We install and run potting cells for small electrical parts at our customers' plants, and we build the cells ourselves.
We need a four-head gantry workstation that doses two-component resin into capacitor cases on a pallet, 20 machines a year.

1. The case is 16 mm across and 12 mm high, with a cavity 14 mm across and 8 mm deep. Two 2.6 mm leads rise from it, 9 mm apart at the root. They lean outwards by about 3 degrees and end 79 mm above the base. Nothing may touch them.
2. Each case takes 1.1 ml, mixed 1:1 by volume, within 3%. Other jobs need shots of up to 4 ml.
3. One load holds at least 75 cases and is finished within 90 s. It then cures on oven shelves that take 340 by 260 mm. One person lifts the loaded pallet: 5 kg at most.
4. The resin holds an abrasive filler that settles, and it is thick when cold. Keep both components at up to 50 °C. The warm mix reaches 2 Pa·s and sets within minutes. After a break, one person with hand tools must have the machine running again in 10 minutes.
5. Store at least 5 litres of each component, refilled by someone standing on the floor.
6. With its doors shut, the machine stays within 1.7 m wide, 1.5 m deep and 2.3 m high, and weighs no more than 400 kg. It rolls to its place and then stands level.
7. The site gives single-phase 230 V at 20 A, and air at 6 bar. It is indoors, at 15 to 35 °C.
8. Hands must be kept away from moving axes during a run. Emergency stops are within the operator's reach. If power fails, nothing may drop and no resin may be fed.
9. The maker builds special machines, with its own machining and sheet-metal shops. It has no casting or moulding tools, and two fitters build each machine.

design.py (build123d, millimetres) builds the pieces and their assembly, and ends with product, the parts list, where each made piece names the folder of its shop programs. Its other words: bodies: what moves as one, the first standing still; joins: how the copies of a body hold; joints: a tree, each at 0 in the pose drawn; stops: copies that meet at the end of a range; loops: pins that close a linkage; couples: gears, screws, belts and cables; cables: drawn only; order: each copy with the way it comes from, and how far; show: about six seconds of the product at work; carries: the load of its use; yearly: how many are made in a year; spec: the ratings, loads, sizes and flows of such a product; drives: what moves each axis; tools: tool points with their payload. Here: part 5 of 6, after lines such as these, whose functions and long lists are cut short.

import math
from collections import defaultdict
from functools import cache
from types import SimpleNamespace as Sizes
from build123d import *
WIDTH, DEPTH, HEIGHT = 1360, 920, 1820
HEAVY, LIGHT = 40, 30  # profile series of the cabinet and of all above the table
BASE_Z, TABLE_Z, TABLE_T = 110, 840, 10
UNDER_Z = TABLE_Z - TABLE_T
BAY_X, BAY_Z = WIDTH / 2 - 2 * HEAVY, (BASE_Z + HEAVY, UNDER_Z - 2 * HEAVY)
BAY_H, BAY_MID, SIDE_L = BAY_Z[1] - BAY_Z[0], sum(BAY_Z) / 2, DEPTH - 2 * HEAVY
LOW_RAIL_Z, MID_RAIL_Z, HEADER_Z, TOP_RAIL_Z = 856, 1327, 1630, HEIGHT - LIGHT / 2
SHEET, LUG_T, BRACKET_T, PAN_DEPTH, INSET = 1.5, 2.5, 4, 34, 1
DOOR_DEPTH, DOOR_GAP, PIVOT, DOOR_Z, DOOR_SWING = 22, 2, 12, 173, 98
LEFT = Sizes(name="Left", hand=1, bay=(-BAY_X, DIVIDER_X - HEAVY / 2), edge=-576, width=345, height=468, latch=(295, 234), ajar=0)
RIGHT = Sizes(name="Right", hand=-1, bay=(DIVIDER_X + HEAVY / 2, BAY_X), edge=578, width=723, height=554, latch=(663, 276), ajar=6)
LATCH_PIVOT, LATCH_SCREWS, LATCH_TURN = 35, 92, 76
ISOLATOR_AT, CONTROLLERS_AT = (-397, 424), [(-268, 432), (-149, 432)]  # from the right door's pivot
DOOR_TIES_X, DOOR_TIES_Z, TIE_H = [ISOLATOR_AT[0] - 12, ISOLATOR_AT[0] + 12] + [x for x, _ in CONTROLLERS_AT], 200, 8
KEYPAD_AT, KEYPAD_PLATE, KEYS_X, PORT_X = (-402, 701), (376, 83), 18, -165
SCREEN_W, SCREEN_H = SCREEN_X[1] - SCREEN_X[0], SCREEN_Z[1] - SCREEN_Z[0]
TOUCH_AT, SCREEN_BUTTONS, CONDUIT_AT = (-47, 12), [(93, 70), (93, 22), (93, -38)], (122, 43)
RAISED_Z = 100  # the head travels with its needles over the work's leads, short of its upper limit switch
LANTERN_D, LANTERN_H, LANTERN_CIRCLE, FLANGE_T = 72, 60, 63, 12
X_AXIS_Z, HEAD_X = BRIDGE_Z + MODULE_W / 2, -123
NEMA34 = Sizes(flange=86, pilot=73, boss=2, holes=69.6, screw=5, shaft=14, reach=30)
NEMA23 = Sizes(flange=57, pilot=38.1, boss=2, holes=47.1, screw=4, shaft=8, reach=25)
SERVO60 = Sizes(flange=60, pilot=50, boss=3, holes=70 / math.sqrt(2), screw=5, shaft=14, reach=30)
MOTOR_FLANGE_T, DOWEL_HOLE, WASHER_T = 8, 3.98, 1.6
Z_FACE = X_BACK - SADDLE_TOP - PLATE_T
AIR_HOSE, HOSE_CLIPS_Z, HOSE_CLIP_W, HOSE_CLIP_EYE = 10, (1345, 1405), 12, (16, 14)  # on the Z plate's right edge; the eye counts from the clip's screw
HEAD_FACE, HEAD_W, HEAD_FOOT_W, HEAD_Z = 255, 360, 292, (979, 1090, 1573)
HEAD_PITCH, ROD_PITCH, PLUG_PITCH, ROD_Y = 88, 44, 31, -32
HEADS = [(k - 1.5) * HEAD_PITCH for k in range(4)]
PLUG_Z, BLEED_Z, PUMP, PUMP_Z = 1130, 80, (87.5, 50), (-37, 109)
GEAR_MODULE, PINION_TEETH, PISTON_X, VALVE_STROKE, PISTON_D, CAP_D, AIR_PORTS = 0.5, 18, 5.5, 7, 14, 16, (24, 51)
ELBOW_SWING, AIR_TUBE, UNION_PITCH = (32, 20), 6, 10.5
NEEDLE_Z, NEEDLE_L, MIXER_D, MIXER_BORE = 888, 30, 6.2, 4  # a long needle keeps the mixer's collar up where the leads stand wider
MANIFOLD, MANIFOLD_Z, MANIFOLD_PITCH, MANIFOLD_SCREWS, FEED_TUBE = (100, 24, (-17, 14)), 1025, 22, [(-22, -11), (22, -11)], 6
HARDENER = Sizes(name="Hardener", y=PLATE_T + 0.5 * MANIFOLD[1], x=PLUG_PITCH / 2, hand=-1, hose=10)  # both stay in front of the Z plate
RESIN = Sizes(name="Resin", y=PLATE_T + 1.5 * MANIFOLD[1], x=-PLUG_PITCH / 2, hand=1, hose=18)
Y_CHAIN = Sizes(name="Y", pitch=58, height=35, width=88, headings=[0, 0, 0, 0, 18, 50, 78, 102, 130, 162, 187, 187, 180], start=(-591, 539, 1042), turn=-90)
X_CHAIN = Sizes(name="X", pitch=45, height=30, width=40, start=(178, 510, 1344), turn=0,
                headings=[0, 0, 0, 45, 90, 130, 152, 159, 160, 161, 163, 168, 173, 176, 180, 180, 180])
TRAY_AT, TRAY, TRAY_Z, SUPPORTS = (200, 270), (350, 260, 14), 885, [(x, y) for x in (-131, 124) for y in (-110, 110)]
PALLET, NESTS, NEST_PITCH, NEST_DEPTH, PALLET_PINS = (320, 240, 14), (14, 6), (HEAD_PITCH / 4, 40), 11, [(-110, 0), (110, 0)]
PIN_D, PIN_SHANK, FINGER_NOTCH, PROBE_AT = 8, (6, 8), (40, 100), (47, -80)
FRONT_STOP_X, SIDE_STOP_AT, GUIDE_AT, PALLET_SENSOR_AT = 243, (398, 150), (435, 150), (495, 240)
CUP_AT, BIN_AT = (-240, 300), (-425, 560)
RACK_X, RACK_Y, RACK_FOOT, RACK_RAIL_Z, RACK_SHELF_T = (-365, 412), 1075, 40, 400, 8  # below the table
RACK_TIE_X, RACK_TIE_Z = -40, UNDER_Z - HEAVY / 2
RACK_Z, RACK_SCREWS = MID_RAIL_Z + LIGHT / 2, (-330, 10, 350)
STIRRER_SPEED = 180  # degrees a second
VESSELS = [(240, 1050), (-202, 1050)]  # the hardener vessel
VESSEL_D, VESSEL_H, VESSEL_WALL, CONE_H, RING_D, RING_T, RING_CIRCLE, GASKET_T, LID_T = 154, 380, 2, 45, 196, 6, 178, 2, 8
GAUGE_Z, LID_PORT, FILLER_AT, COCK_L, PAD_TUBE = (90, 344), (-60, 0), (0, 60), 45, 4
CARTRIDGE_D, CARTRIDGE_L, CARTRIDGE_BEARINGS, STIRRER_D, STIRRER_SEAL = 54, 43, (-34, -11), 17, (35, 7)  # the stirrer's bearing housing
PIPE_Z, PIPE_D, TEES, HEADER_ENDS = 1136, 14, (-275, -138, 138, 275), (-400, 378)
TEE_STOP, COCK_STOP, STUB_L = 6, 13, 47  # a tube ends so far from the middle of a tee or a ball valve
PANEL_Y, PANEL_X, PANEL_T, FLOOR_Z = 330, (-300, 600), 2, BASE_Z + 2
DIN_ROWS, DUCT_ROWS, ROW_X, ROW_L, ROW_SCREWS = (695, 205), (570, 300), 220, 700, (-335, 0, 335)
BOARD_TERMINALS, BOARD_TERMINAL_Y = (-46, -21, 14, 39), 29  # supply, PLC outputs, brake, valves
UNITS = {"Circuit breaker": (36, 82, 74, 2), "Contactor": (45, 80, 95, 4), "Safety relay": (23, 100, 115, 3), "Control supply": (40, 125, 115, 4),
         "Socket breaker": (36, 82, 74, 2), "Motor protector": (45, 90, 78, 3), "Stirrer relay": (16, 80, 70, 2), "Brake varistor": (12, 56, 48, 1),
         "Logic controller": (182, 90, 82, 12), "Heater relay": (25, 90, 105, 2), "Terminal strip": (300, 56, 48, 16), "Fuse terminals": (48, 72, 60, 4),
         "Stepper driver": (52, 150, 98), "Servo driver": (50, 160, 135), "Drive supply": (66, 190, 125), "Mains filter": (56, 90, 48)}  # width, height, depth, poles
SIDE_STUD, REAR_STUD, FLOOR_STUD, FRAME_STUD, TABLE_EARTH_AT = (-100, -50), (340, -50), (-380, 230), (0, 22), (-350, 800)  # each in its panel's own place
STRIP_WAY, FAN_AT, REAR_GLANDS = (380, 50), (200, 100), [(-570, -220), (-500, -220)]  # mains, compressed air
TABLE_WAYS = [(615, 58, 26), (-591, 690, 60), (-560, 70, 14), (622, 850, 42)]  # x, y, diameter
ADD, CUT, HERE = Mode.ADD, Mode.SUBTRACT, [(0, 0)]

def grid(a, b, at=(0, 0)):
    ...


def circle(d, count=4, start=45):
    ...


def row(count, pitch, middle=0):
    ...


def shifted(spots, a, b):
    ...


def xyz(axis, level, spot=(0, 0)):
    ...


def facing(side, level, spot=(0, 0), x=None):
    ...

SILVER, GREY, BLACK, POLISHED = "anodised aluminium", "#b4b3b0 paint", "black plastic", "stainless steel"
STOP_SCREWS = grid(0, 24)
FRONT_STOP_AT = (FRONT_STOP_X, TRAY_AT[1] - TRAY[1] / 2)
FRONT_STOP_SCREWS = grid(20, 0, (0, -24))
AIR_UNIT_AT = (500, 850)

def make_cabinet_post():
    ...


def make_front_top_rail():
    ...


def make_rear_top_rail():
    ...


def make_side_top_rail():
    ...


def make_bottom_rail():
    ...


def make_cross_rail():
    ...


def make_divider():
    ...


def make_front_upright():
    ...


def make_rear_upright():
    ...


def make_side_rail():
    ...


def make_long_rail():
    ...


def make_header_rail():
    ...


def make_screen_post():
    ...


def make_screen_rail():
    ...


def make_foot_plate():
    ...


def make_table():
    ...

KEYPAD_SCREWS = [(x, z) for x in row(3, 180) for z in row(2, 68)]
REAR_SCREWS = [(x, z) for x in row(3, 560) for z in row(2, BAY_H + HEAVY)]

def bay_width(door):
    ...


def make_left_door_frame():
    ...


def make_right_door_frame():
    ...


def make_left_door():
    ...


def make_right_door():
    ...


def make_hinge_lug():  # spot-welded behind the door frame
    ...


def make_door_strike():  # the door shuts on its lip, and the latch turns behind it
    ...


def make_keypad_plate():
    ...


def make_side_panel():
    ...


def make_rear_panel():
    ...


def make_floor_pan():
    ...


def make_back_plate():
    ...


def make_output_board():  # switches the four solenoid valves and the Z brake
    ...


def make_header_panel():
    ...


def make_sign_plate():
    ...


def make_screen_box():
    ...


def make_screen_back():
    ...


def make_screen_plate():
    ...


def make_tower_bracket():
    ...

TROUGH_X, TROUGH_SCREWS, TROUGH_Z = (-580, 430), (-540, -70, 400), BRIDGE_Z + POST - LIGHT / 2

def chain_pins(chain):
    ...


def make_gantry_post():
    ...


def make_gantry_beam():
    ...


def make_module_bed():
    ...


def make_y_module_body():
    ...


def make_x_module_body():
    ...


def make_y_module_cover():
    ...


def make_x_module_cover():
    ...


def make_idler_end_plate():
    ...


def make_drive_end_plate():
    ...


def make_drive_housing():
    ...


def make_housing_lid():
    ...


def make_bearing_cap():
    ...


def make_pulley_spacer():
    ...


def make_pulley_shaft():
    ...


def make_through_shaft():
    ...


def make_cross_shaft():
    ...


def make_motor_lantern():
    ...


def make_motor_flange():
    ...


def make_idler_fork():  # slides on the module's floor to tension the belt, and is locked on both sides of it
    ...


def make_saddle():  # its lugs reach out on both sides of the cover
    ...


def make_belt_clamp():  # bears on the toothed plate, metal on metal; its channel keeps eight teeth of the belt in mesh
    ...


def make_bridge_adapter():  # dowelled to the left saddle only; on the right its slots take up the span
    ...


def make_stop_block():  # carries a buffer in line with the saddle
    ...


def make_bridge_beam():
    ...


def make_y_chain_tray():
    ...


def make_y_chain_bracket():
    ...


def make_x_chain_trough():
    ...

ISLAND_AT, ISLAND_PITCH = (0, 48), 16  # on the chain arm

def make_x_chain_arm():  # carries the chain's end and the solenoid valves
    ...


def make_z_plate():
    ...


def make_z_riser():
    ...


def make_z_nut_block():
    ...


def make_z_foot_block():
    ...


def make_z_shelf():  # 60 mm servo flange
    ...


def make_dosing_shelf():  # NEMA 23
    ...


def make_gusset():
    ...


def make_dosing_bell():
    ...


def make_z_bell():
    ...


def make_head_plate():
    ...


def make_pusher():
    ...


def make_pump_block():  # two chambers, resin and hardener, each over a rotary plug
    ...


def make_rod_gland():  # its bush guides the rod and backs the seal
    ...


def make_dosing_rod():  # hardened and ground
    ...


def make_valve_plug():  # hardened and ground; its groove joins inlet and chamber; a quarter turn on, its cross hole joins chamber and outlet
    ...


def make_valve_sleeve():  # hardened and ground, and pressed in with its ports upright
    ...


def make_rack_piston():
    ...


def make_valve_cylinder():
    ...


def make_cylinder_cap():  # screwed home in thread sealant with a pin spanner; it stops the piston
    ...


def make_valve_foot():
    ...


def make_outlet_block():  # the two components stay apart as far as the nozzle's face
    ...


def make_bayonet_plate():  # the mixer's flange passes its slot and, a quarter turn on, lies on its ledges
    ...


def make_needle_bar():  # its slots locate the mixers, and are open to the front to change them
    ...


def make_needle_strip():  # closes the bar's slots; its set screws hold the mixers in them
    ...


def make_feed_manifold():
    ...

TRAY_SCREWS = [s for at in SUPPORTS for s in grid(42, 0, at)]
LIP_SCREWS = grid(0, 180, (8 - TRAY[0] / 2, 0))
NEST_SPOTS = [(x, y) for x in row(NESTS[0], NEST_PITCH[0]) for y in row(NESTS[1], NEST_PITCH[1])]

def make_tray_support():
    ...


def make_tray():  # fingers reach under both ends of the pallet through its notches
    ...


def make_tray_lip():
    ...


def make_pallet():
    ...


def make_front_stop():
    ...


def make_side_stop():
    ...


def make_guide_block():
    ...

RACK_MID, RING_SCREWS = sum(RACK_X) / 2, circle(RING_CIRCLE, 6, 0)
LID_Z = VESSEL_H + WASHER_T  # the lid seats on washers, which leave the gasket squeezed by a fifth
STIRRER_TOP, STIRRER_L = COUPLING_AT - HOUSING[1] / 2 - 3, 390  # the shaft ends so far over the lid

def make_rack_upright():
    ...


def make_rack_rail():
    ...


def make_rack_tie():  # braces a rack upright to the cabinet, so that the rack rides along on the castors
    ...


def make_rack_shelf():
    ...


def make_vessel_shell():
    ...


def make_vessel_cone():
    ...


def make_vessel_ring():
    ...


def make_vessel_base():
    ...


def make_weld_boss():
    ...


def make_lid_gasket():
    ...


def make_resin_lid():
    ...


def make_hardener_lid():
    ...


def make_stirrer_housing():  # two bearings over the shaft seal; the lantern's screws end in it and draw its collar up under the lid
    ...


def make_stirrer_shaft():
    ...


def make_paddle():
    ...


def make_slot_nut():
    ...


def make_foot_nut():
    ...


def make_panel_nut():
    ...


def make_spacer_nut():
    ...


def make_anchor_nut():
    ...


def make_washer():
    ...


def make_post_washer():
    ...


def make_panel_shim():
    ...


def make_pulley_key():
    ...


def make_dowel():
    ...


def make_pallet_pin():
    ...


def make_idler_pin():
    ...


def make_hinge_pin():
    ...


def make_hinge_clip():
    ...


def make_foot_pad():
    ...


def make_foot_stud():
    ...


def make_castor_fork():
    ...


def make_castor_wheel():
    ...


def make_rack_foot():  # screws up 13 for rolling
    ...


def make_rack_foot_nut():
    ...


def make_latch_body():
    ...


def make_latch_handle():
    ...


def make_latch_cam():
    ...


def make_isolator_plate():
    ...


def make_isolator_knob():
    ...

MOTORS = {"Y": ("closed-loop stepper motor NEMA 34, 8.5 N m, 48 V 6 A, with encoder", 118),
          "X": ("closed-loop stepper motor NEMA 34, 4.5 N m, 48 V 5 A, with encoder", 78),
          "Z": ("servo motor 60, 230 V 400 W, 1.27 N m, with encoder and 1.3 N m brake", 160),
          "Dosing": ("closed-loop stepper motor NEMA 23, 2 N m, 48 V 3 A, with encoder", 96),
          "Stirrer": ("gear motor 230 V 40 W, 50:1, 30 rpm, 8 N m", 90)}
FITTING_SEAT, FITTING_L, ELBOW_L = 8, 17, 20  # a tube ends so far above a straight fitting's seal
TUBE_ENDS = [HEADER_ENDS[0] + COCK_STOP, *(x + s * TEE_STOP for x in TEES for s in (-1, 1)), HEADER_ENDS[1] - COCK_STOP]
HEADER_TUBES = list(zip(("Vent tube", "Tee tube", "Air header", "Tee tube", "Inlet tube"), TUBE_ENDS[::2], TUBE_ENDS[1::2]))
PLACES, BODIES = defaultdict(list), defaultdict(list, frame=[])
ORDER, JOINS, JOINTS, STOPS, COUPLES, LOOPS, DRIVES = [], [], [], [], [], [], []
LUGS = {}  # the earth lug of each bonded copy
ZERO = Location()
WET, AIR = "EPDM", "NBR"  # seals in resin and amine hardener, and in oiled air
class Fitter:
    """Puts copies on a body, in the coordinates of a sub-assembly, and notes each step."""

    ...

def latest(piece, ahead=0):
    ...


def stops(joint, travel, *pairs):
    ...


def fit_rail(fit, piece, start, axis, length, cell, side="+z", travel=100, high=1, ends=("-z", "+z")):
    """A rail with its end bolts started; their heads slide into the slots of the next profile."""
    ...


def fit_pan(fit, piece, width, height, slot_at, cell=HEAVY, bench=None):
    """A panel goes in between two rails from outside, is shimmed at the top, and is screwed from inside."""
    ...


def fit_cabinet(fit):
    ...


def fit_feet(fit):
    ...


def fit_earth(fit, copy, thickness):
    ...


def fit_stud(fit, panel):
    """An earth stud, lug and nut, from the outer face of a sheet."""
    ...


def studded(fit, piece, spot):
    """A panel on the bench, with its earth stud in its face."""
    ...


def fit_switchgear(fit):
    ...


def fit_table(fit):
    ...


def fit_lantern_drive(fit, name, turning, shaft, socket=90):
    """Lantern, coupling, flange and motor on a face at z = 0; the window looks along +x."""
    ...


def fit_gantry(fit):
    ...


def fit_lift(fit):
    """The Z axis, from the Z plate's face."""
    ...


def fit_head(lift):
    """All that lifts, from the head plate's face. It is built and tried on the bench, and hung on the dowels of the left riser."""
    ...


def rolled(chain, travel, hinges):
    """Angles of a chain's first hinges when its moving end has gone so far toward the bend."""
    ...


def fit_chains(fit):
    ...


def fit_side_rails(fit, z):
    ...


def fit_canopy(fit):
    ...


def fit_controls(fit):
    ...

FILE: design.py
def fit_door(fit, door):
    name, hand = door.name.lower(), door.hand
    bay = fit.at(Pos(sum(door.bay) / 2, INSET, BAY_MID))
    bench, pivot = fit.bench(), Pos(door.edge + hand * PIVOT, INSET + PIVOT, DOOR_Z)
    frame = bench.put(f"{door.name} door frame", bay.frame)
    for place in (Pos(0, 0, -WASHER_T), Location((0, 0, door.height + WASHER_T), (0, 180, 0))):
        bench.put("Hinge lug", pivot * place, "+y", weld=frame)
    strike_at = (door.edge + hand * (door.width + DOOR_GAP), INSET, DOOR_Z + door.latch[1] + LATCH_PIVOT)
    strike = bench.put("Door strike", Location(strike_at, (0, 90 - 90 * hand, 0)), "+y", weld=frame)
    fit_stud(bench.at(bay.frame * facing("+z", -BAY_H / 2, FRAME_STUD, "+y")), frame)
    fit_pan(bay, frame, bay_width(door), BAY_H, HEAVY / 2 - INSET, bench=bench)

    swing = (-door.ajar, DOOR_SWING - door.ajar)
    hinge = fit.at(pivot).joint(f"{name} door", "hinge", f"{name} door", "-z" if hand > 0 else "+z", range=swing, holds_by="hand").at(Rot(0, 0, -hand * door.ajar))
    bench = hinge.bench()
    leaf = bench.put(f"{door.name} door", Pos(hand * (door.width / 2 - PIVOT), -PIVOT, door.height / 2))
    face = bench.at(facing("-y", -PIVOT))
    latch = face.at(Pos(hand * door.latch[0], door.latch[1]))
    body = latch.copy("Latch body")
    lever = latch.joint(f"{name} latch", "hinge", f"{name} latch", "+z" if hand > 0 else "-z", (0, LATCH_PIVOT, 0), range=(LATCH_TURN - 90, LATCH_TURN),
                        holds_by=[body, latest("Latch handle", 1)])
    latch.step([body, lever.copy("Latch handle", Location((0, LATCH_PIVOT), -hand * LATCH_TURN))], "+z", 60)
    latch.screws("Cap", 3, 6, "-z", -SHEET, grid(0, LATCH_SCREWS))
    lever.put("Latch cam", Location((0, LATCH_PIVOT), 90 - 90 * hand - hand * LATCH_TURN), "-z")
    tab = bench.at(Pos(70 * hand, 0, 200))  # a spare lug earths the door
    tab.put("Hinge lug", ZERO, "+y", weld=leaf)
    fit_earth(tab.at(Rot(0, 0, 90)), leaf, LUG_T)
    if door is RIGHT:
        switch = face.at(Pos(*ISOLATOR_AT))
        switch.put("Isolator switch", Pos(0, 0, -SHEET), "-z")
        switch.put("Isolator plate")
        switch.screws("Cap", 3, 14, "+z", 5, grid(48, 48))
        switch.joint("isolator", "hinge", "isolator", "-z", range=(0, 90), holds_by=["Isolator switch-1", "Isolator knob-1"]).put("Isolator knob")
        switch.put("Legend plate", Location((0, 44), 90), glue=leaf)
        for x in DOOR_TIES_X:
            face.put("Cable tie", facing("-z", -SHEET, (x, DOOR_TIES_Z)), "-z", glue=leaf)
        for at in CONTROLLERS_AT:
            face.put("Temperature controller", Pos(*at), travel=100)
            face.put("Controller clip", Pos(*at, -SHEET), "-z", 100)
    hinge.put("Washer", Pos(0, 0, -WASHER_T), travel=20)
    hinge.bring(bench, "-y", 150)
    for z in (SHEET, door.height + WASHER_T + LUG_T):
        hinge.put("Hinge pin", Pos(0, 0, z), travel=11, then=("+y", 40))
        hinge.put("Hinge clip", Location((0, 0, z - 7.12), -90), "+y", 30)
    stops(f"{name} door", swing, (leaf, strike), (leaf, frame))


def fit_panels(fit):
    slot_at = HEAVY / 2 - INSET
    for s in (1, -1):
        side = fit.at(Location((s * (WIDTH / 2 - INSET), DEPTH / 2, BAY_MID), 90 * s))
        fit_pan(side, "Side panel", SIDE_L - 1, BAY_H, slot_at, bench=studded(side, "Side panel", SIDE_STUD))
        if s > 0:
            side.put("Cabinet fan", facing("+y", SHEET, FAN_AT), "+y")
            side.screws("Button", 4, 10, "-y", 0, grid(105, 105, FAN_AT))
        else:
            side.grommet(14, "-y", 0, STRIP_WAY, "Side panel-2")
    for door in (LEFT, RIGHT):
        fit_door(fit, door)
    keypad = fit.at(Pos(KEYPAD_AT[0], INSET, KEYPAD_AT[1]))
    bench = keypad.bench()
    plate, face = bench.put("Keypad plate"), bench.at(facing("-y", -SHEET))
    face.put("Keypad", Pos(KEYS_X, 0), glue=plate)  # by its self-adhesive rim
    face.put("Keypad display", Pos(KEYS_X, 0))
    face.put("Keypad keys", Pos(KEYS_X, 0))
    face.put("Data socket", Pos(PORT_X, 0))
    face.put("Socket nut", Pos(PORT_X, 0, -SHEET - 3), "-z")
    keypad.bring(bench, "-y", 60)
    keypad.screws("Tapping", 3.5, 9.5, "-y", -SHEET, KEYPAD_SCREWS)
    rear = fit.at(Location((0, DEPTH + SHEET, BAY_MID), 180))
    rear.slot_nuts("-y", SHEET, REAR_SCREWS, "x", HEAVY)
    bench = studded(rear, "Rear panel", REAR_STUD)
    bench.several("Cable gland", "-y", 0, REAR_GLANDS)
    bench.several("Gland nut", "+y", SHEET, REAR_GLANDS)
    rear.bring(bench, "-y", 60)
    rear.screws("Button", 5, 10, "-y", 0, REAR_SCREWS)


def fit_station(fit):
    """The pallet station, from the table's top."""
    tray, top = fit.at(Pos(*TRAY_AT)), TRAY_Z - TABLE_Z
    tray.several("Tray support", "+z", 0, SUPPORTS)
    tray.screws("Cap", 5, 40, "+z", top - 14, SUPPORTS)
    bench = tray.bench()
    bench.put("Tray", Pos(0, 0, top))
    bench.put("Pallet probe", Pos(*PROBE_AT, top + TRAY[2] - 0.5), "-z")
    bench.several("Probe nut", "-z", top, [PROBE_AT])
    tray.bring(bench, "+z", 60)
    tray.put("Tray lip", Pos(LIP_SCREWS[0][0], 0, top), "-x", 30)
    tray.screws("Cap", 5, 16, "+z", top + TRAY[2] - 6, TRAY_SCREWS + LIP_SCREWS)
    stop = fit.at(Pos(*FRONT_STOP_AT))
    stop.put("Front stop", ZERO, "-y")
    stop.screws("Cap", 5, 16, "+z", 8, FRONT_STOP_SCREWS)
    stop.screws("Cap", 8, 25, "-y", -12, [(0, top + TRAY[2] / 2)])
    for piece, at, grip, length in (("Side stop", SIDE_STOP_AT, 32, 40), ("Guide block", GUIDE_AT, 8, 16), ("Pallet sensor", PALLET_SENSOR_AT, 32, 40)):
        fit.put(piece, Pos(*at))
        fit.screws("Cap", 5, length, "+z", grip, shifted(STOP_SCREWS, *at))
    fit.put("Air unit", Pos(*AIR_UNIT_AT))
    fit.screws("Button", 5, 12, "+z", 4, grid(60, 0, (AIR_UNIT_AT[0], AIR_UNIT_AT[1] - 30)))
    for spot in PALLET_PINS:
        tray.put("Pallet pin", Pos(*spot, top + TRAY[2]), press="Tray-1")


def load_station(fit):
    pallet = fit.at(Pos(*TRAY_AT, TRAY_Z + TRAY[2]))
    pallet.put("Pallet", travel=20, rests="Tray-1")
    pallet.step([pallet.copy("Workpiece", Location((*spot, PALLET[2] - NEST_DEPTH), 137 * k), rests="Pallet-1") for k, spot in enumerate(NEST_SPOTS)], "+z", 20)
    fit.put("Purge cup", Pos(*CUP_AT, TABLE_Z), "+y", rests="Table-1")
    fit.put("Parts bin", Pos(*BIN_AT, TABLE_Z), rests="Table-1")


def fit_stirrer(fit):
    """Bearing housing, stirrer and drive, from the top of the lid."""
    (lower, upper), bench = CARTRIDGE_BEARINGS, fit.bench()
    housing = bench.put("Stirrer housing")
    bench.o_ring(51, WET, -LID_T / 2, "+z")
    bench.bearing("6002", Pos(0, 0, lower), "-z", "stirrer", housing, "Stirrer shaft-1")
    bench.put("Stirrer seal", Pos(0, 0, lower - 1), "-z", press=housing)
    rotor = fit.joint("stirrer", "hinge", "stirrer", "+z", (0, 0, upper + 4)).bench()
    shaft = rotor.put("Stirrer shaft", Pos(0, 0, STIRRER_TOP))
    rotor.put("Paddle", Pos(0, 0, STIRRER_TOP - STIRRER_L), "-z", weld=shaft)
    bench.bring(rotor, "-z", 90)
    bench.bearing("6002", Pos(0, 0, upper), "+z", "stirrer", housing, shaft)
    fit.bring(bench, "-z", 60)
    motor = fit_lantern_drive(fit, "Stirrer", "stirrer", shaft, socket=0)
    fit.put("Stirrer motor can", Pos(22, 0, LANTERN_H + FLANGE_T + MOTORS["Stirrer"][1]))
    DRIVES.append({"joint": "stirrer", "by": motor, "rated": 8, "peak": 10, "speed": STIRRER_SPEED, "brake": False})


def fit_vessel(fit, feed):
    bench = fit.bench()
    shell = bench.put("Vessel shell")  # TIG-welded throughout
    cone = bench.put("Vessel cone", Pos(0, 0, -6 - CONE_H), "-z", weld=shell)
    bench.put("Weld boss", facing("-z", -6 - CONE_H), "-z", weld=cone)
    bench.put("Vessel base", ZERO, "-z", 100, weld=shell)
    bench.put("Vessel ring", Pos(0, 0, VESSEL_H - RING_T), weld=shell)
    for z in GAUGE_Z:
        bench.put("Weld boss", facing("-y", -VESSEL_D / 2, (0, z)), "-y", weld=shell)
    gauge = bench.at(Pos(0, -VESSEL_D / 2 - 18))
    gauge.put("Level gauge", ZERO, "-y")
    gauge.several("Banjo bolt", "-y", -26, [(0, z) for z in GAUGE_Z], 40)
    fit.bring(bench, "+z", 90, then=("+y", 300))
    for spot in RING_SCREWS[::2]:
        fit.screws("Cap", 5, 16, "+z", RING_T, [spot])
    LUGS[shell] = fit.put("Earth lug", Location((*RING_SCREWS[1], RING_T), 90))
    fit.screws("Button", 5, 6, "+z", RING_T + 1, [RING_SCREWS[1]])
    for side, angle in (("-x", 0), ("+x", 180)):
        fit.put("Heater jacket", Rot(0, 0, angle), side, 100, clamp=shell)
    fit.put("Outlet cock", Pos(0, 0, -24 - CONE_H), "-z", 20)
    fit.several(f"{feed.name} hose end", "-z", -24 - CONE_H - COCK_L, HERE)
    fit.put("Lid gasket", Pos(0, 0, VESSEL_H))
    fit.several("Washer", "+z", VESSEL_H, RING_SCREWS)
    lid = fit.at(Pos(0, 0, LID_Z + LID_T))
    bench = lid.bench()
    bench.put(f"{feed.name} lid", Pos(0, 0, -LID_T))
    bench.several("Lid fitting", "+z", 0, [LID_PORT])
    bench.several("Filler plug", "+z", 0, [FILLER_AT])
    if feed is RESIN:
        fit_stirrer(bench)
    lid.bring(bench, "+z", 420)
    lid.screws("Cap", 6, 16, "+z", 0, RING_SCREWS)


def fit_rack(fit):
    bench, spots = fit.bench(), [(x, DEPTH - LIGHT / 2) for x in RACK_SCREWS]
    fit_rail(bench, "Rack rail", (RACK_X[0] + LIGHT / 2, RACK_Y, RACK_RAIL_Z), "x", RACK_X[1] - RACK_X[0] - LIGHT, LIGHT)
    for x in RACK_X:
        bench.put("Rack upright", Pos(x, RACK_Y, RACK_FOOT), travel=RACK_RAIL_Z)
        foot = fit.at(Pos(x, RACK_Y)).bench()
        foot.put("Rack foot")
        foot.put("Rack foot nut", Pos(0, 0, RACK_FOOT - 6.8))
        bench.bring(foot, "-z", 30)
    bench.put("Rack shelf", Pos(0, RACK_Y, RACK_Z))
    bench.screws("Cap", 8, 25, "+z", RACK_Z + RACK_SHELF_T, [(x, RACK_Y) for x in RACK_X])
    fit.slot_nuts("+z", RACK_Z, spots, "x")
    fit.bring(bench, "+y", 100)
    fit.screws("Cap", 5, 16, "+z", RACK_Z + RACK_SHELF_T, spots)
    for x in RACK_X:
        tie, spot = fit.at(Pos(x, RACK_Y, RACK_TIE_Z)), [(RACK_TIE_X, 0)]
        tie.slot_nuts("-x", -LIGHT / 2, HERE, "z")
        tie.slot_nuts("+y", DEPTH - RACK_Y, spot, "x", HEAVY)
        tie.put("Rack tie", ZERO, "-x")
        tie.screws("Button", 5, 12, "-x", -LIGHT / 2 - BRACKET_T, HERE)
        tie.screws("Button", 5, 12, "+y", DEPTH - RACK_Y + BRACKET_T, spot)
    for (x, y), feed in zip(VESSELS, (RESIN, HARDENER)):
        fit_vessel(fit.at(Pos(x, y, RACK_Z + RACK_SHELF_T)), feed)
    line = fit.at(Pos(0, RACK_Y - LIGHT / 2 - 17, PIPE_Z)).bench()
    first = line.put(HEADER_TUBES[0][0], facing("+x", TUBE_ENDS[0]))
    last = first
    for x, (piece, start, _) in zip(TEES, HEADER_TUBES[1:]):
        tee = line.put("Header tee", Pos(x, 0), "+x", 20, crimp=last)
        last = line.put(piece, facing("+x", start), "+x", 20, crimp=tee)
    line.put("Pipe clip", facing("-y", 17, (RACK_X[0], 0)), "-x", clamp=first)
    for name, x, side, pipe in zip(("vent cock", "air cock"), HEADER_ENDS, ("-x", "+x"), (first, last)):
        cock = line.at(Pos(x, 0))
        body = cock.copy("Ball valve", crimp=pipe)
        lever = cock.joint(name, "hinge", name, "-y" if x > 0 else "+y", (0, -15, 0), range=(0, 90), holds_by=[body, latest("Valve lever", 1)])
        cock.step([body, lever.copy("Valve lever")], side, 60)
    line.put("Vent silencer", Pos(HEADER_ENDS[0], 0), "-x", crimp="Ball valve-1")
    stub = line.put("Header stub", facing("+x", HEADER_ENDS[1] + COCK_STOP), "+x", crimp="Ball valve-2")
    line.put("Pipe clip", facing("-y", 17, (RACK_X[1], 0)), "+x", clamp=stub)
    line.put("Tube reducer", facing("+x", HEADER_ENDS[1] + COCK_STOP + STUB_L), "+x", crimp=stub)
    spots = [(x, PIPE_Z + 20) for x in RACK_X]
    fit.slot_nuts("-y", RACK_Y - LIGHT / 2, spots, "z")
    fit.bring(line, "-y", 60)
    fit.screws("Button", 5, 12, "-y", RACK_Y - LIGHT / 2 - 4, spots)


Y_CHAIN_RESTING, X_CHAIN_RESTING = rolled(Y_CHAIN, -72, 3), rolled(X_CHAIN, -40, 2)
machine = Fitter()
fit_cabinet(machine)
fit_switchgear(machine)
fit_feet(machine)
fit_table(machine)
fit_side_rails(machine, LOW_RAIL_Z)
fit_station(machine.at(Pos(0, 0, TABLE_Z)))
fit_gantry(machine)
fit_lift(machine.on("carriage").at(Pos(HEAD_X, Z_FACE)))
fit_head(machine.on("head").at(Pos(HEAD_X, HEAD_FACE)))
fit_chains(machine)
fit_canopy(machine)
fit_controls(machine)
fit_panels(machine)
fit_rack(machine)
load_station(machine)

# ---------------------------------------------------------------- cables and hoses

CABLES, LANES = [], defaultdict(int)
RUBBER, PALE, BLUE_TUBE, AMBER_TUBE = "black rubber", "#c4c4be plastic", "#1888cc plastic", "#c8b468 plastic"
MAINS, CONTROL, EARTH = "#50504e plastic", "#24408c plastic", "#88b020 plastic"


def cable(d, finish, *route, bend=None):
    """Straight runs with round corners. The route names a body, then the corners on it; an Axis is a place where it is held."""
    body, nodes, through = "frame", [], []
    for entry in route:
        if isinstance(entry, str):
            body = entry
        else:
            nodes.append((body, entry.position, entry.direction) if isinstance(entry, Axis) else (body, Vector(entry), None))
    runs = [b[1] - a[1] for a, b in zip(nodes, nodes[1:])]
    turns = [0, *(0 if node[2] else math.tan(math.radians(a.get_angle(b)) / 2) for node, a, b in zip(nodes[1:], runs, runs[1:])), 0]
    for k, (body, point, held) in enumerate(nodes):
        ends = [(point, held or runs[min(k, len(runs) - 1)])]
        if turns[k] > 0.001:
            reach = turns[k] * min(bend or 5.5 * d, *(runs[n].length / (turns[n] + turns[n + 1]) for n in (k - 1, k)))
            ends = [(point + run.normalized() * reach * s, run) for s, run in ((-1, runs[k - 1]), (1, runs[k]))]
        for end, way in ends:
            if through and (end - Vector(through[-1][1])).length < 2:
                through.pop()
            through.append([body, [round(v, 2) for v in end], [round(v, 4) for v in way.normalized()]])
    CABLES.append({"d": d, "finish": finish, "through": through})


def hose(d, finish, *route):
    cable(d, finish, *route, bend=2000)


def on(name, *points):
    """Points of a copy, given in its piece's coordinates."""
    piece, number = name.rsplit("-", 1)
    return [(PLACES[piece][int(number) - 1] * Pos(*p)).position for p in points]


def terminal(name, pole, side=1):
    """From a unit's terminal in its upper (1) or lower (-1) row, and straight out."""
    if name == "Output board-1":
        x, y = BOARD_TERMINALS[pole], BOARD_TERMINAL_Y
        return on(name, (x, y, 4.5), (x, y + 35, 4.5), (x, y + 35, 116))
    width, height, depth, *poles = UNITS[name.rsplit("-", 1)[0]]
    x, y, z = (row(poles[0], width / poles[0])[pole], side * (height / 2 - 8), depth - 16) if poles else (0, side * (height / 2 - 20 - 11 * pole), depth + 10)
    return on(name, (x, y, z), (x, y, max(z + 36, 116) + 8 * pole * (not poles)))


def ducted(duct, start, end):
    """From one terminal along a wiring duct to another, or out of the duct as far as x = end."""
    LANES[duct] += 1
    y, z = PANEL_Y - 12 - LANES[duct] // 4 % 5 * 8.5, DUCT_ROWS[duct] + row(4, 8.5)[LANES[duct] % 4]

    def tap(points):
        return [*points, (points[-1].X, points[-1].Y, z), (points[-1].X, y, z)]
    return tap(start) + (tap(end)[::-1] if isinstance(end, list) else [(end, y, z)])


def rising(duct, start, x, y):
    """From a terminal out of its duct's end, to the place under a hole in the table."""
    route = ducted(duct, start, x)
    return [*route, (x, y, route[-1][2])]


def socket(name, motor, number=1):
    """Toward a motor's keyed socket."""
    z, y = MOTORS[name][1] - 9.5, motor.flange / 2 + 8
    return on(f"{name} motor-{number}", (0, y + 30, z), (0, y, z))


def through_chain(chain, moving, across, above):  # each cable is tied to both anchors
    base, route = Location(chain.start, chain.turn), []
    for k, (pin, heading) in enumerate(zip(chain_pins(chain), chain.headings)):
        route += [moving if k == len(chain.headings) - 1 else f"{chain.name} chain {k}"] * bool(k)
        route.append(Axis.X.located(base * Location(pin, (0, -heading, 0)) * Pos(chain.pitch / 2, across, above)))
    return route


PLC, STRIP, FUSES, OUTPUTS = "Logic controller-1", "Terminal strip-1", "Fuse terminals-1", "Output board-1"
UPPER, LOWER = 0, 1


def wire_cabinet():
    def door_loop(k, route, name, spot):
        """Round the right door's hinge, with slack for its swing."""
        (end, near), (tie,) = on(name, spot, (*spot[:2], spot[2] - 50)), on(f"Cable tie-{k + 1}", (0, 0, TIE_H))
        x, _, z = route[-1]
        return [*route, (x, 130, z), Axis((x, 130, 240 + 8 * k), (0, 0, -1)), "right door", Axis(tie, (0, 0, 1)), tie + (0, 0, 30), near, end]
    gland = on("Cable gland-2", (0, 0, 80), (0, 0, 20), (0, 0, -10), (0, 0, -120))
    inlet = [gland[0] + (100, 150, -226), gland[0] + (0, 0, -226), *gland, (650, 700, 300), (650, 300, 300)]
    cable(9, RUBBER, *door_loop(0, inlet, "Isolator switch-1", (-12, 0, -58)))
    cable(7, MAINS, *door_loop(1, ducted(LOWER, terminal("Mains filter-1", 0, -1), 638), "Isolator switch-1", (12, 0, -58)))
    links = [(7, MAINS, UPPER, ("Mains filter-1", 0), ("Circuit breaker-1", 0, -1)), (7, MAINS, UPPER, ("Mains filter-1", 1), ("Circuit breaker-2", 0, -1)),
             (6, MAINS, UPPER, ("Contactor-1", 0, -1), ("Drive supply-1", 0)), (6, MAINS, UPPER, ("Contactor-1", 1, -1), ("Servo driver-1", 0)),
             (4, CONTROL, UPPER, ("Contactor-1", 2, -1), ("Safety relay-1", 1, -1)), (5, CONTROL, UPPER, ("Control supply-1", 0, -1), (PLC, 0, -1)),
             (5, CONTROL, UPPER, ("Control supply-1", 1, -1), (OUTPUTS, 0)), (5, CONTROL, UPPER, (PLC, 1, -1), (OUTPUTS, 1)),
             (7, CONTROL, LOWER, ("Drive supply-1", 2, -1), (FUSES, 3, -1)), (4, CONTROL, UPPER, (PLC, 2, -1), ("Servo driver-1", 2)),
             (3, CONTROL, UPPER, (OUTPUTS, 2), ("Safety relay-1", 1)), (7, MAINS, UPPER, ("Mains filter-1", 2), ("Socket breaker-1", 0, -1)),
             (6, MAINS, UPPER, ("Contactor-1", 3, -1), ("Stirrer relay-1", 1, -1))]
    links += [(6, CONTROL, LOWER, (FUSES, k), (f"Stepper driver-{k + 1}", 0, -1)) for k in range(4)]
    links += [(4, CONTROL, UPPER, (PLC, 3 + k, -1), (f"Stepper driver-{k + 1}", 0)) for k in range(4)]
    for d, finish, duct, start, end in links:
        cable(d, finish, *ducted(duct, terminal(*start), terminal(*end)))
    for d, finish, start, end in [(6, MAINS, ("Circuit breaker-1", 0), ("Contactor-1", 0)), (6, MAINS, ("Circuit breaker-1", 1), ("Control supply-1", 3)),
                                  (6, MAINS, ("Circuit breaker-2", 0), ("Heater relay-1", 0)), (6, MAINS, ("Circuit breaker-2", 1), ("Heater relay-2", 0)),
                                  (4, CONTROL, ("Safety relay-1", 0), ("Control supply-1", 0)), (2, CONTROL, ("Safety relay-1", 2), ("Brake varistor-1", 0)),
                                  (2, CONTROL, ("Safety relay-1", 1), (PLC, 10)), (3, CONTROL, (PLC, 11), ("Stirrer relay-1", 0)), (6, MAINS, ("Stirrer relay-1", 1), ("Motor protector-1", 2))]:
        a, b = terminal(*start)[0], terminal(*end)[0]
        y = PANEL_Y - 120 - (b.X - a.X) / 5
        cable(d, finish, a, (a.X, y, a.Z), (b.X, y, b.Z), b)
    lug, (bar, front) = on(LUGS["Back plate-1"], (16, 0, 2.2), (40, 0, 2.2), (40, -20, 100)), terminal(STRIP, 0, -1)
    cable(4, EARTH, *lug, front, bar)
    cable(4, EARTH, *ducted(LOWER, terminal(STRIP, 1), terminal("Mains filter-1", 1, -1)))
    for pole, name in enumerate(("Cross rail-2", "Table-1", "Rear panel-1", "Floor pan-1", "Side panel-2", "Left door frame-1", "Right door frame-1", "Side panel-1"), 5):
        lug = on(LUGS[name], (50, 0, 2.2), (16, 0, 2.2))
        cable(4, EARTH, *rising(LOWER, terminal(STRIP, pole), lug[0].X, lug[0].Y), *lug)
    for door, pole in ((LEFT, 2), (RIGHT, 15)):
        x, lug = -door.hand * BAY_X, on(LUGS[f"{door.name} door-1"], (45, 0, 2), (16, 0, 2))
        route = ducted(LOWER, terminal(STRIP, pole), x)
        cable(4, EARTH, *route, (x, 170, route[-1][2]), Axis((x, 170, 250), (0, 0, -1)), f"{door.name.lower()} door", Axis(lug[0] - (0, 0, 100), (0, 0, 1)), *lug)
    for k in range(len(VESSELS)):
        cable(6, MAINS, *door_loop(2 + k, ducted(UPPER, terminal(f"Heater relay-{k + 1}", 1, -1), 610 + 12 * k), f"Temperature controller-{k + 1}", (0, 0, -75)))
    for pole, fan in enumerate(on("Cabinet fan-1", (-60, 0, 16), (-60, 0, 20)), 2):
        cable(2, CONTROL, *ducted(UPPER, terminal("Control supply-1", pole, -1), fan.X), fan - (0, 60, 0), fan)
    cable(5, CONTROL, *ducted(UPPER, terminal(PLC, 7, -1), KEYPAD_AT[0] + KEYS_X), *on("Keypad-1", (0, 0, -90), (0, 0, -24)))
    cable(5, CONTROL, *ducted(UPPER, terminal(PLC, 7, -1), KEYPAD_AT[0] + PORT_X), *on("Data socket-1", (0, 0, -90), (0, 0, -14)))
    way = on("Side panel-2", xyz("y", 80, STRIP_WAY), xyz("y", -3, STRIP_WAY), xyz("y", -28, STRIP_WAY))
    cable(7, PALE, *ducted(UPPER, terminal("Socket breaker-1", 1, -1), way[0].X + 60), *way, *on("Socket strip-1", (0, -165, 27), (0, -115, 7), (0, -95, 7)))


def wire_controls():
    x, y, _ = TABLE_WAYS[0]
    top = on("Screen box-1", (*CONDUIT_AT, 15 - SCREEN_H / 2))[0]
    foot = Vector(x, y, UNDER_Z - 110)
    hose(20, RUBBER, top, top - (0, 0, 70), (x + 18, y, 1100), (x, y, TABLE_Z + 90), (x, y, TABLE_Z + 5), foot)
    leads = [("Touch screen-1", 4, 0, 34)] + [(f"{colour} button-1", 2, pole, 36) for colour in ("Green", "Red", "Stop") for pole in row(2, 10)]
    for k, (name, d, pole, depth) in enumerate(leads):
        core, (back, behind) = top + (*circle(12, len(leads))[k], 0), on(name, (pole, 0, -depth), (pole, 0, -depth - 28 + 2 * k))
        cable(d, CONTROL if pole else RUBBER, back, behind, (core.X, behind.Y, behind.Z - 8), core + (0, 0, 16), core)
    tower = on("Tower base-1", (0, 0, 40), (0, 0, -35), (-34, 10, -95))
    cable(5, RUBBER, *tower, top + (0, 0, 270), top, bend=60)
    for k, end in enumerate((terminal("Safety relay-1", 0, -1), terminal(PLC, 11, -1))):
        core = foot + (row(2, 9)[k], 0, 0)
        cable(6, CONTROL, *ducted(UPPER, end, core.X), (core.X, 200, 660), (core.X, y, 660), core)

    x, y, _ = TABLE_WAYS[2]
    inside, below = on("Cable gland-1", (0, 0, -10), (0, 0, 68))
    cable(7, RUBBER, *rising(UPPER, terminal("Safety relay-1", 2, -1), x, y), (x, y, below.Z), below, inside)
    for k, name in enumerate(("Green button-2", "Black button-1", "Blue button-1", "Yellow button-1", "Stop button-2")):
        for pole in row(2, 3):
            side, beside = on(name, (9.8, pole, 3 * k - 32), (22 + pole, pole, 3 * k - 32))
            cable(1.2, CONTROL, side, beside, (beside.X, beside.Y, inside.Z + 6), inside + (0, 0, 6), inside)
    sensor = on("Pallet sensor-1", (0, 21, 12), (0, 50, 12), (0, 90, 2.5))
    x, y, _ = TABLE_WAYS[3]
    cable(4, RUBBER, *rising(UPPER, terminal(PLC, 10, -1), x, y - 16), (x, y - 16, TABLE_Z + 30), (x - 60, y - 70, TABLE_Z + 2.5), (sensor[2].X, y - 70, TABLE_Z + 2.5), *sensor[::-1])
    (probe, below), amplifier = on("Pallet probe-1", (0, 0, -28), (0, 0, -55)), on("Pallet sensor-1", (-120, 0, 3.5), (-19, 0, 3.5))
    cable(4, RUBBER, probe, below, *amplifier)
    switch = on("Air unit-1", (42, -10, 28))[0]
    cable(4, RUBBER, *rising(UPPER, terminal(PLC, 10, -1), x - 7, switch.Y), (x - 7, switch.Y, switch.Z), switch)
    hose(5, PALE, *on("Data socket-1", (0, 0, 26), (0, 0, 52)), (-576, -55, 640), (-500, -25, 460), (-585, -20, 320), (-505, -20, 220), (-520, -20, 90),
         (-600, -20, 105), (-735, -15, 140), (-712, 30, 230), (-WIDTH / 2 - 2.5, 30, 275))

def wire_gantry():  # behind the bridge
    x_chain = X_CHAIN.start

    def to_bridge(start, across, above):
        x, y, z = Y_CHAIN.start[0] + across, TABLE_WAYS[1][1] + above, Y_CHAIN.start[2] + above
        chain = through_chain(Y_CHAIN, "bridge", across, above)
        return [*rising(UPPER, start, x, y), (x, y, z), *chain, chain[-1].position + (0, 62 + above, 0)]

    def to_carriage(start, across, above):
        route, chain = to_bridge(start, across + 10, above), through_chain(X_CHAIN, "carriage", -across, -above)
        y, z = x_chain[1] - across, x_chain[2] - above
        return [*route, (route[-1].X + 40, y + 45, z), (x_chain[0] + TROUGH_X[0] - 40, y, z), *chain, chain[-1].position - (60 + above, 0, 0)]

    def to_head(route, *rest):
        """A standing loop takes up the Z travel."""
        return [*route, Axis(route[-1] + (0, 0, 150), (0, 0, 1)), "head", Axis((*list(rest[0])[:2], 1690), (0, 0, -1)), *rest]

    def on_carriage(route, z, *rest):
        return [*route, (route[-1].X, route[-1].Y, z), *rest]
    x, y, _ = TABLE_WAYS[1]
    motor = socket("Y", NEMA34)
    cable(7, RUBBER, *rising(UPPER, terminal("Stepper driver-1", 2), x, y + 20), (x, y + 20, 900), motor[0] - (0, 0, 160), motor[1])
    for k in range(2):
        end, below = on(f"Limit switch-{k + 1}", (0, -5, 3), (0, -40 - 5 * k, 3))
        across = x + 4 + 5 * k
        cable(3, RUBBER, *rising(UPPER, terminal(PLC, 8, -1), across, y - 20), (across, y - 20, 1100), (end.X, y - 20, below.Z), below, end)
    motor = socket("X", NEMA34)
    cable(7, RUBBER, *on_carriage(to_bridge(terminal("Stepper driver-2", 2), -16, 5), motor[0].Z, *motor))
    for k in range(2):
        end, behind = on(f"Limit switch-{k + 3}", (0, -5, 3), (0, -45 + 6 * k, 3))
        route = to_bridge(terminal(PLC, 8, -1), -18 + 5 * k, -5)
        cable(3, RUBBER, *on_carriage(route, 1420 - 10 * k, (-510, behind.Y, 1420 - 10 * k), (-465, behind.Y, behind.Z), behind, end))
    motor = socket("Z", SERVO60)
    cable(7, RUBBER, *on_carriage(to_carriage(terminal("Servo driver-1", 3), -8.5, 5), motor[0].Z, *motor))
    route, lug = to_carriage(terminal("Servo driver-1", 1), 4.3, 0), on(LUGS["Z plate-1"], (48, 0, 2), (16, 0, 2))
    cable(3, EARTH, *on_carriage([*route[:-1], route[-1] - (22, 0, 0)], lug[0].Z, *lug))
    brake = [p + (8, 0, 0) for p in motor]
    cable(3, RUBBER, *on_carriage(to_carriage(terminal("Brake varistor-1", 0, -1), -11, -5), motor[0].Z - 12, *brake))
    for k in range(2):
        cable(6, RUBBER, *to_head(to_carriage(terminal(f"Stepper driver-{k + 3}", 2), 8.5 * k, 5), *socket("Dosing", NEMA23, k + 1)))
        end, beside = on(f"Limit switch-{k + 7}", (0, 0, 6), (0, 0, 22))
        cable(3, RUBBER, *to_head(to_carriage(terminal(PLC, 9, -1), 7 + 4 * k, -5), beside, end))
        end, beside = on(f"Limit switch-{k + 5}", (0, 0, 6), (0, 0, 27 - 5 * k))
        cable(3, RUBBER, *on_carriage(to_carriage(terminal(PLC, 9, -1), 4 * k - 1.5, -5), 1615, (beside.X, beside.Y + 40, 1615), (beside.X, beside.Y, 1600), beside, end))
    route, coils = to_carriage(terminal(OUTPUTS, 3), -6.5, -5), on("Valve island-1", (-16, 60, 34), (-16, 31.5, 34))
    cable(4, RUBBER, *route[:-1], (coils[0].X - 6, route[-1].Y, route[-1].Z), *coils)


# The Y unions of the valve tubes, head by head: place, lean from hanging plumb, and the belly of the two branches
UNIONS = {BLUE_TUBE: [((-96, 1389), -48, (-200, 1280)), ((-49, 1373), -8, (-64, 1270)), ((-7, 1392), 6, (8, 1280)), ((28, 1389), 48, (128, 1310))],
          RUBBER: [((-141, 1434), -38, (-215, 1330)), ((-112, 1428), -15, (-132, 1335)), ((-33, 1383), 0, (-33, 1280)), ((-1, 1402), 55, (110, 1320))]}
UNION_Y = {BLUE_TUBE: -76, RUBBER: -90}


def pipe_head(fit):
    """Air from each solenoid valve to both ends of a head's two cylinders, and both components to each pump."""
    for port, (finish, unions) in enumerate(UNIONS.items()):
        for head, ((x, z), lean, belly) in enumerate(unions):
            y, lane = UNION_Y[finish], row(len(HEADS), AIR_TUBE + 0.5)[head]
            union = fit.put("Y union", Location((x, y, z), (0, -lean, 0)), "-y", 30)
            valve, above = on("Valve island-1", *[(row(2, -ISLAND_PITCH)[port], row(len(HEADS), ISLAND_PITCH)[head], h) for h in (40, 190)])
            gap = 48 + 6.5 * (head % 2), 6 + 7 * (head // 2) + 14 * port
            hose(AIR_TUBE, finish, "carriage", valve, Axis(above, (0, 0, 1)), "head", Axis(fit.point(*gap, 1705), (0, 0, -1)), fit.point(*gap, 1625 - gap[1] / 2),
                 fit.point(gap[0] - 4, -50, 1612 - gap[1] / 2), fit.point(lane - 22, y, 1550 - 8 * port), *on(union, (0, 0, 60), (0, 0, 18), (0, 0, 8)))
            for k, branch in enumerate(row(2, UNION_PITCH)):
                elbow = on(f"Air elbow-{4 * head + 2 * k + port + 1}", (0, 30, 10), (0, 11, 10))
                hose(AIR_TUBE, finish, "head", *on(union, (branch, 0, -8), (branch, 0, -45)), fit.point(belly[0] + branch / 1.5, y - 4 + branch, belly[1]), *elbow)
    top = MANIFOLD_Z + MANIFOLD[2][1]
    for feed, finish in ((RESIN, BLACK), (HARDENER, AMBER_TUBE)):  # each component's tubes lie flat in its manifold's plane
        for head, port, rises in zip(HEADS, row(len(HEADS), MANIFOLD_PITCH), ((40, 40), (37, 56), (37, 56), (40, 40))):
            corners = [(port, top + FITTING_SEAT), (port, top + rises[0]), (head + feed.x, top + rises[1]), (head + feed.x, PLUG_Z - ELBOW_L + 9)]
            cable(FEED_TUBE, finish, "head", *(fit.point(x, feed.y, z) for x, z in corners), bend=22)


def pipe_supply():
    """The free hoses hang long enough for every corner of the gantry's range."""
    for feed, finish, low in ((RESIN, RUBBER, (142, 660, 975)), (HARDENER, AMBER_TUBE, (-300, 1140, 965))):
        inlet, beside = on(f"{feed.name} hose end-1", (0, 0, FITTING_SEAT), (0, 0, 90))
        behind = [beside + (-50, 300, 50), beside + (-50, 200, 40), beside + (20, 125, 15)] * (feed is RESIN)  # a bight of slack behind the head
        cable(feed.hose, finish, *on(f"{feed.name} hose end-2", (0, 0, FITTING_SEAT), (0, 0, 70)), low, "head", *behind, beside, inlet, bend=60)
    x, y, _ = TABLE_WAYS[3]
    ports = [on("Air unit-1", (a, -8, 24), (a, -22, 24), (a, -64, 24)) for a in row(3, 27)]
    island = on("Valve island-1", (8, 84, 14), (8, 35, 14), (8, 27, 14))
    eyes = [Axis(*on(f"Hose clip-{k + 1}", (end, *HOSE_CLIP_EYE)), (0, 0, 1)) for k, end in enumerate(row(2, HOSE_CLIP_W))]
    hose(AIR_HOSE, AMBER_TUBE, *ports[0], (410, 786, 905), (340, 905, 960), Axis((285, 850, 1000), (-0.5, -0.8, 0.36)), "carriage", Axis((15, 324, 1285), (-34, -5, 59)), *eyes, (22, 325, island[0].Z),
         (22, island[0].Y, island[0].Z), *island)
    gland = on("Cable gland-3", (0, 0, -70), (0, 0, -12), (0, 0, 28), (0, 0, 80))
    hose(8, AMBER_TUBE, *ports[1], (360, 790, 910), (380, 810, 1050), (x - 13, y, 1050), (x - 13, y, TABLE_Z + 10), (x - 13, y, UNDER_Z - 150), *gland, gland[-1] - (0, 0, 226), gland[-1] + (100, 150, -226))
    hose(AIR_TUBE, BLUE_TUBE, *ports[2], (540, 800, 960), (395, 960, 930), (395, 1000, 1020), (495, 1043, 1080), *on("Tube reducer-1", (0, 0, 57), (0, 0, 22), (0, 0, FITTING_SEAT)))
    for k, ((_, vessel_y), tee) in enumerate(zip(VESSELS, (4, 1))):
        back = vessel_y + 125
        coupler, lid = on(f"Header tee-{tee}", (0, 0, -68), (0, 0, -190)), on(f"Lid fitting-{k + 1}", (0, 0, 60), (0, 0, FITTING_L + 2), (0, 0, FITTING_SEAT))
        cable(PAD_TUBE, "clear", *coupler, (lid[0].X, back, coupler[1].Z), (lid[0].X, back, lid[0].Z), *lid, bend=60)
        for n in range(2):
            end, beside = on(f"Heater jacket-{2 * k + n + 1}", (-108, 0, 160), (-135, 0, 160))
            to_rack(5, terminal(f"Heater relay-{k + 1}", 0, -1), 2 * k + n, beside, end)
    motor = socket("Stirrer", NEMA34)
    to_rack(6, terminal("Motor protector-1", 2, -1), 4, motor[1])
    for k in range(len(VESSELS)):
        to_rack(4, terminal(STRIP, 3 + k), 5 + k, *on(LUGS[f"Vessel shell-{k + 1}"], (16, 0, 2)), finish=EARTH, duct=LOWER)


def to_rack(d, start, lane, *ends, finish=RUBBER, duct=UPPER):
    """Up through the table, up the rack's right upright and along behind its shelf."""
    (x, y, _), (a, b), back = TABLE_WAYS[3], (circle(26, 9, -45)[:5] + grid(0, 6))[lane], RACK_Y + 110 + 6 * lane
    cable(d, finish, *rising(duct, start, x + a, y + b), (x + a, y + b, TABLE_Z + 40 + 6 * lane), (RACK_X[1] + 22, RACK_Y - 10 + 6 * lane, 900),
          (RACK_X[1] + 22, RACK_Y - 10 + 6 * lane, 1250), (RACK_X[1] + 22, back, 1310), (ends[0].X, back, 1310), (ends[0].X, back, ends[0].Z), *ends)


wire_cabinet()
wire_controls()
wire_gantry()
pipe_head(machine.on("head").at(Pos(HEAD_X, HEAD_FACE)))
pipe_supply()

# ---------------------------------------------------------------- the machine at work

VALVES = [f"valve {k + 1}" for k in range(2 * len(HEADS))]
POTTING_Z = 37  # the needles stand 11 over the cases
FULL, SHOT = 10, 11  # two rods give 1.1 cm3, which fills a case
CHAMBER = list(on("Pump block-1", (-ROD_PITCH / 2, ROD_Y, 30))[0])
FLOWS = [{"of": "resin", "bar": 0.5, "in": list(on("Resin elbow-1", (0, 9, RESIN.y))[0]), "out": CHAMBER, "open": {VALVES[0]: 0}, "shut": {VALVES[0]: VALVE_STROKE}, "bore": 2.5},
         {"of": "resin", "bar": 10, "in": CHAMBER, "out": list(on("Needle-1", (0, 0, 1 - NEEDLE_L))[0]), "open": {VALVES[0]: VALVE_STROKE}, "shut": {VALVES[0]: 0}, "bore": 1.4}]


def over(column, rank):
    """Gantry and chains with the first needle over a nest."""
    x = TRAY_AT[0] + row(NESTS[0], NEST_PITCH[0])[column] - HEAD_X - HEADS[0]
    return gantry_at(x, TRAY_AT[1] + row(NESTS[1], NEST_PITCH[1])[rank] - HEAD_FACE - ROD_Y)


def gantry_at(x, y):
    return {"x": x, "y": y} | rolled(X_CHAIN, x, 7) | rolled(Y_CHAIN, -y, 6)


def dosing(stroke):
    return {"left dose": stroke, "right dose": stroke}


def shot(column):
    """A head that stands beyond the last column keeps its valves at filling, and its rods push their stroke back into the feed."""
    working = [valve for k, valve in enumerate(VALVES) if column + k // 2 * HEAD_PITCH / NEST_PITCH[0] < NESTS[0]]
    return [{"move": {"z": POTTING_Z}, "seconds": 0.35}, {"move": dict.fromkeys(working, VALVE_STROKE), "seconds": 0.1}, {"move": dosing(FULL - SHOT), "seconds": 1.1},
            {"move": dict.fromkeys(working, 0), "seconds": 0.15}, {"move": {"z": RAISED_Z}, "seconds": 0.35}]


SHOW = [{"move": {"z": RAISED_Z}, "seconds": 0.5}, {"move": over(0, 0) | dosing(FULL), "seconds": 1.1}, *shot(0),
        {"move": over(3, 5) | dosing(FULL), "seconds": 0.9}, *shot(3), {"move": gantry_at(0, 0) | dosing(0), "seconds": 1.2}, {"move": {"z": 0}, "seconds": 0.5}]
for count, scene in enumerate(SHOW, 1):
    scene["move"]["stirrer"] = round(STIRRER_SPEED * sum(s["seconds"] for s in SHOW[:count]))


def copies(name, piece):
    return [place * piece for place in PLACES[name]]


if __name__ == "__main__":
    assembly = Compound(children=[
        *copies("Cabinet post", make_cabinet_post()),  # Cabinet post
        *copies("Front top rail", make_front_top_rail()),  # Front top rail
        *copies("Rear top rail", make_rear_top_rail()),  # Rear top rail
        *copies("Side top rail", make_side_top_rail()),  # Side top rail
        *copies("Bottom rail", make_bottom_rail()),  # Bottom rail
        *copies("Cross rail", make_cross_rail()),  # Cross rail
        *copies("Divider", make_divider()),  # Divider
        *copies("Front upright", make_front_upright()),  # Front upright
        *copies("Rear upright", make_rear_upright()),  # Rear upright
        *copies("Side rail", make_side_rail()),  # Side rail
        *copies("Long rail", make_long_rail()),  # Long rail
        *copies("Header rail", make_header_rail()),  # Header rail
        *copies("Screen post", make_screen_post()),  # Screen post
        *copies("Screen rail", make_screen_rail()),  # Screen rail
        *copies("Foot plate", make_foot_plate()),  # Foot plate
        *copies("Table", make_table()),  # Table
        *copies("Left door frame", make_left_door_frame()),  # Left door frame
        *copies("Right door frame", make_right_door_frame()),  # Right door frame
        *copies("Left door", make_left_door()),  # Left door
        *copies("Right door", make_right_door()),  # Right door
        *copies("Hinge lug", make_hinge_lug()),  # Hinge lug
        *copies("Door strike", make_door_strike()),  # Door strike
        *copies("Keypad plate", make_keypad_plate()),  # Keypad plate
        *copies("Side panel", make_side_panel()),  # Side panel
        *copies("Rear panel", make_rear_panel()),  # Rear panel
        *copies("Floor pan", make_floor_pan()),  # Floor pan
        *copies("Back plate", make_back_plate()),  # Back plate
        *copies("Output board", make_output_board()),  # Output board
        *copies("Header panel", make_header_panel()),  # Header panel
        *copies("Sign plate", make_sign_plate()),  # Sign plate
        *copies("Screen box", make_screen_box()),  # Screen box
        *copies("Screen back", make_screen_back()),  # Screen back
        *copies("Screen plate", make_screen_plate()),  # Screen plate
        *copies("Tower bracket", make_tower_bracket()),  # Tower bracket
        *copies("Gantry post", make_gantry_post()),  # Gantry post
        *copies("Gantry beam", make_gantry_beam()),  # Gantry beam
        *copies("Module bed", make_module_bed()),  # Module bed
        *copies("Y module body", make_y_module_body()),  # Y module body
        *copies("X module body", make_x_module_body()),  # X module body
        *copies("Y module cover", make_y_module_cover()),  # Y module cover
        *copies("X module cover", make_x_module_cover()),  # X module cover
        *copies("Idler end plate", make_idler_end_plate()),  # Idler end plate
        *copies("Drive end plate", make_drive_end_plate()),  # Drive end plate
        *copies("Drive housing", make_drive_housing()),  # Drive housing
        *copies("Housing lid", make_housing_lid()),  # Housing lid
        *copies("Bearing cap", make_bearing_cap()),  # Bearing cap
        *copies("Pulley spacer", make_pulley_spacer()),  # Pulley spacer
        *copies("Pulley shaft", make_pulley_shaft()),  # Pulley shaft
        *copies("Through shaft", make_through_shaft()),  # Through shaft
        *copies("Cross shaft", make_cross_shaft()),  # Cross shaft
        *copies("Motor lantern", make_motor_lantern()),  # Motor lantern
        *copies("Motor flange", make_motor_flange()),  # Motor flange
        *copies("Idler fork", make_idler_fork()),  # Idler fork
        *copies("Saddle", make_saddle()),  # Saddle
        *copies("Belt clamp", make_belt_clamp()),  # Belt clamp
        *copies("Bridge adapter", make_bridge_adapter()),  # Bridge adapter
        *copies("Stop block", make_stop_block()),  # Stop block
        *copies("Bridge beam", make_bridge_beam()),  # Bridge beam
        *copies("Y chain tray", make_y_chain_tray()),  # Y chain tray
        *copies("Y chain bracket", make_y_chain_bracket()),  # Y chain bracket
        *copies("X chain trough", make_x_chain_trough()),  # X chain trough
        *copies("X chain arm", make_x_chain_arm()),  # X chain arm
        *copies("Z plate", make_z_plate()),  # Z plate
        *copies("Z riser", make_z_riser()),  # Z riser
        *copies("Z nut block", make_z_nut_block()),  # Z nut block
        *copies("Z foot block", make_z_foot_block()),  # Z foot block
        *copies("Z shelf", make_z_shelf()),  # Z shelf
        *copies("Dosing shelf", make_dosing_shelf()),  # Dosing shelf
        *copies("Gusset", make_gusset()),  # Gusset
        *copies("Dosing bell", make_dosing_bell()),  # Dosing bell
        *copies("Z bell", make_z_bell()),  # Z bell
        *copies("Head plate", make_head_plate()),  # Head plate
        *copies("Pusher", make_pusher()),  # Pusher
        *copies("Pump block", make_pump_block()),  # Pump block
        *copies("Rod gland", make_rod_gland()),  # Rod gland
        *copies("Dosing rod", make_dosing_rod()),  # Dosing rod
        *copies("Valve plug", make_valve_plug()),  # Valve plug
        *copies("Valve sleeve", make_valve_sleeve()),  # Valve sleeve
        *copies("Rack piston", make_rack_piston()),  # Rack piston
        *copies("Valve cylinder", make_valve_cylinder()),  # Valve cylinder
        *copies("Cylinder cap", make_cylinder_cap()),  # Cylinder cap
        *copies("Valve foot", make_valve_foot()),  # Valve foot
        *copies("Outlet block", make_outlet_block()),  # Outlet block
        *copies("Bayonet plate", make_bayonet_plate()),  # Bayonet plate
        *copies("Needle bar", make_needle_bar()),  # Needle bar
        *copies("Needle strip", make_needle_strip()),  # Needle strip
        *copies("Feed manifold", make_feed_manifold()),  # Feed manifold
        *copies("Tray support", make_tray_support()),  # Tray support
        *copies("Tray", make_tray()),  # Tray
        *copies("Tray lip", make_tray_lip()),  # Tray lip
        *copies("Pallet", make_pallet()),  # Pallet
        *copies("Front stop", make_front_stop()),  # Front stop
        *copies("Side stop", make_side_stop()),  # Side stop
        *copies("Guide block", make_guide_block()),  # Guide block
        *copies("Rack upright", make_rack_upright()),  # Rack upright
        *copies("Rack rail", make_rack_rail()),  # Rack rail
        *copies("Rack tie", make_rack_tie()),  # Rack tie
        *copies("Rack shelf", make_rack_shelf()),  # Rack shelf
        *copies("Vessel shell", make_vessel_shell()),  # Vessel shell
        *copies("Vessel cone", make_vessel_cone()),  # Vessel cone
        *copies("Vessel ring", make_vessel_ring()),  # Vessel ring
        *copies("Vessel base", make_vessel_base()),  # Vessel base
        *copies("Weld boss", make_weld_boss()),  # Weld boss
        *copies("Lid gasket", make_lid_gasket()),  # Lid gasket
        *copies("Resin lid", make_resin_lid()),  # Resin lid
        *copies("Hardener lid", make_hardener_lid()),  # Hardener lid
        *copies("Stirrer housing", make_stirrer_housing()),  # Stirrer housing
        *copies("Stirrer shaft", make_stirrer_shaft()),  # Stirrer shaft
        *copies("Paddle", make_paddle()),  # Paddle
        *copies("Slot nut", make_slot_nut()),  # Slot nut
        *copies("Foot nut", make_foot_nut()),  # Foot nut
        *copies("Panel nut", make_panel_nut()),  # Panel nut
        *copies("Spacer nut", make_spacer_nut()),  # Spacer nut
        *copies("Anchor nut", make_anchor_nut()),  # Anchor nut
        *copies("Washer", make_washer()),  # Washer
        *copies("Post washer", make_post_washer()),  # Post washer
        *copies("Panel shim", make_panel_shim()),  # Panel shim
        *copies("Pulley key", make_pulley_key()),  # Pulley key
        *copies("Dowel", make_dowel()),  # Dowel
        *copies("Pallet pin", make_pallet_pin()),  # Pallet pin
        *copies("Idler pin", make_idler_pin()),  # Idler pin
        *copies("Hinge pin", make_hinge_pin()),  # Hinge pin
        *copies("Hinge clip", make_hinge_clip()),  # Hinge clip
        *copies("Foot pad", make_foot_pad()),  # Foot pad
        *copies("Foot stud", make_foot_stud()),  # Foot stud
        *copies("Castor fork", make_castor_fork()),  # Castor fork
        *copies("Castor wheel", make_castor_wheel()),  # Castor wheel
        *copies("Rack foot", make_rack_foot()),  # Rack foot
        *copies("Rack foot nut", make_rack_foot_nut()),  # Rack foot nut
        *copies("Latch body", make_latch_body()),  # Latch body
        *copies("Latch handle", make_latch_handle()),  # Latch handle
        *copies("Latch cam", make_latch_cam()),  # Latch cam
        *copies("Isolator plate", make_isolator_plate()),  # Isolator plate
        *copies("Isolator knob", make_isolator_knob()),  # Isolator knob
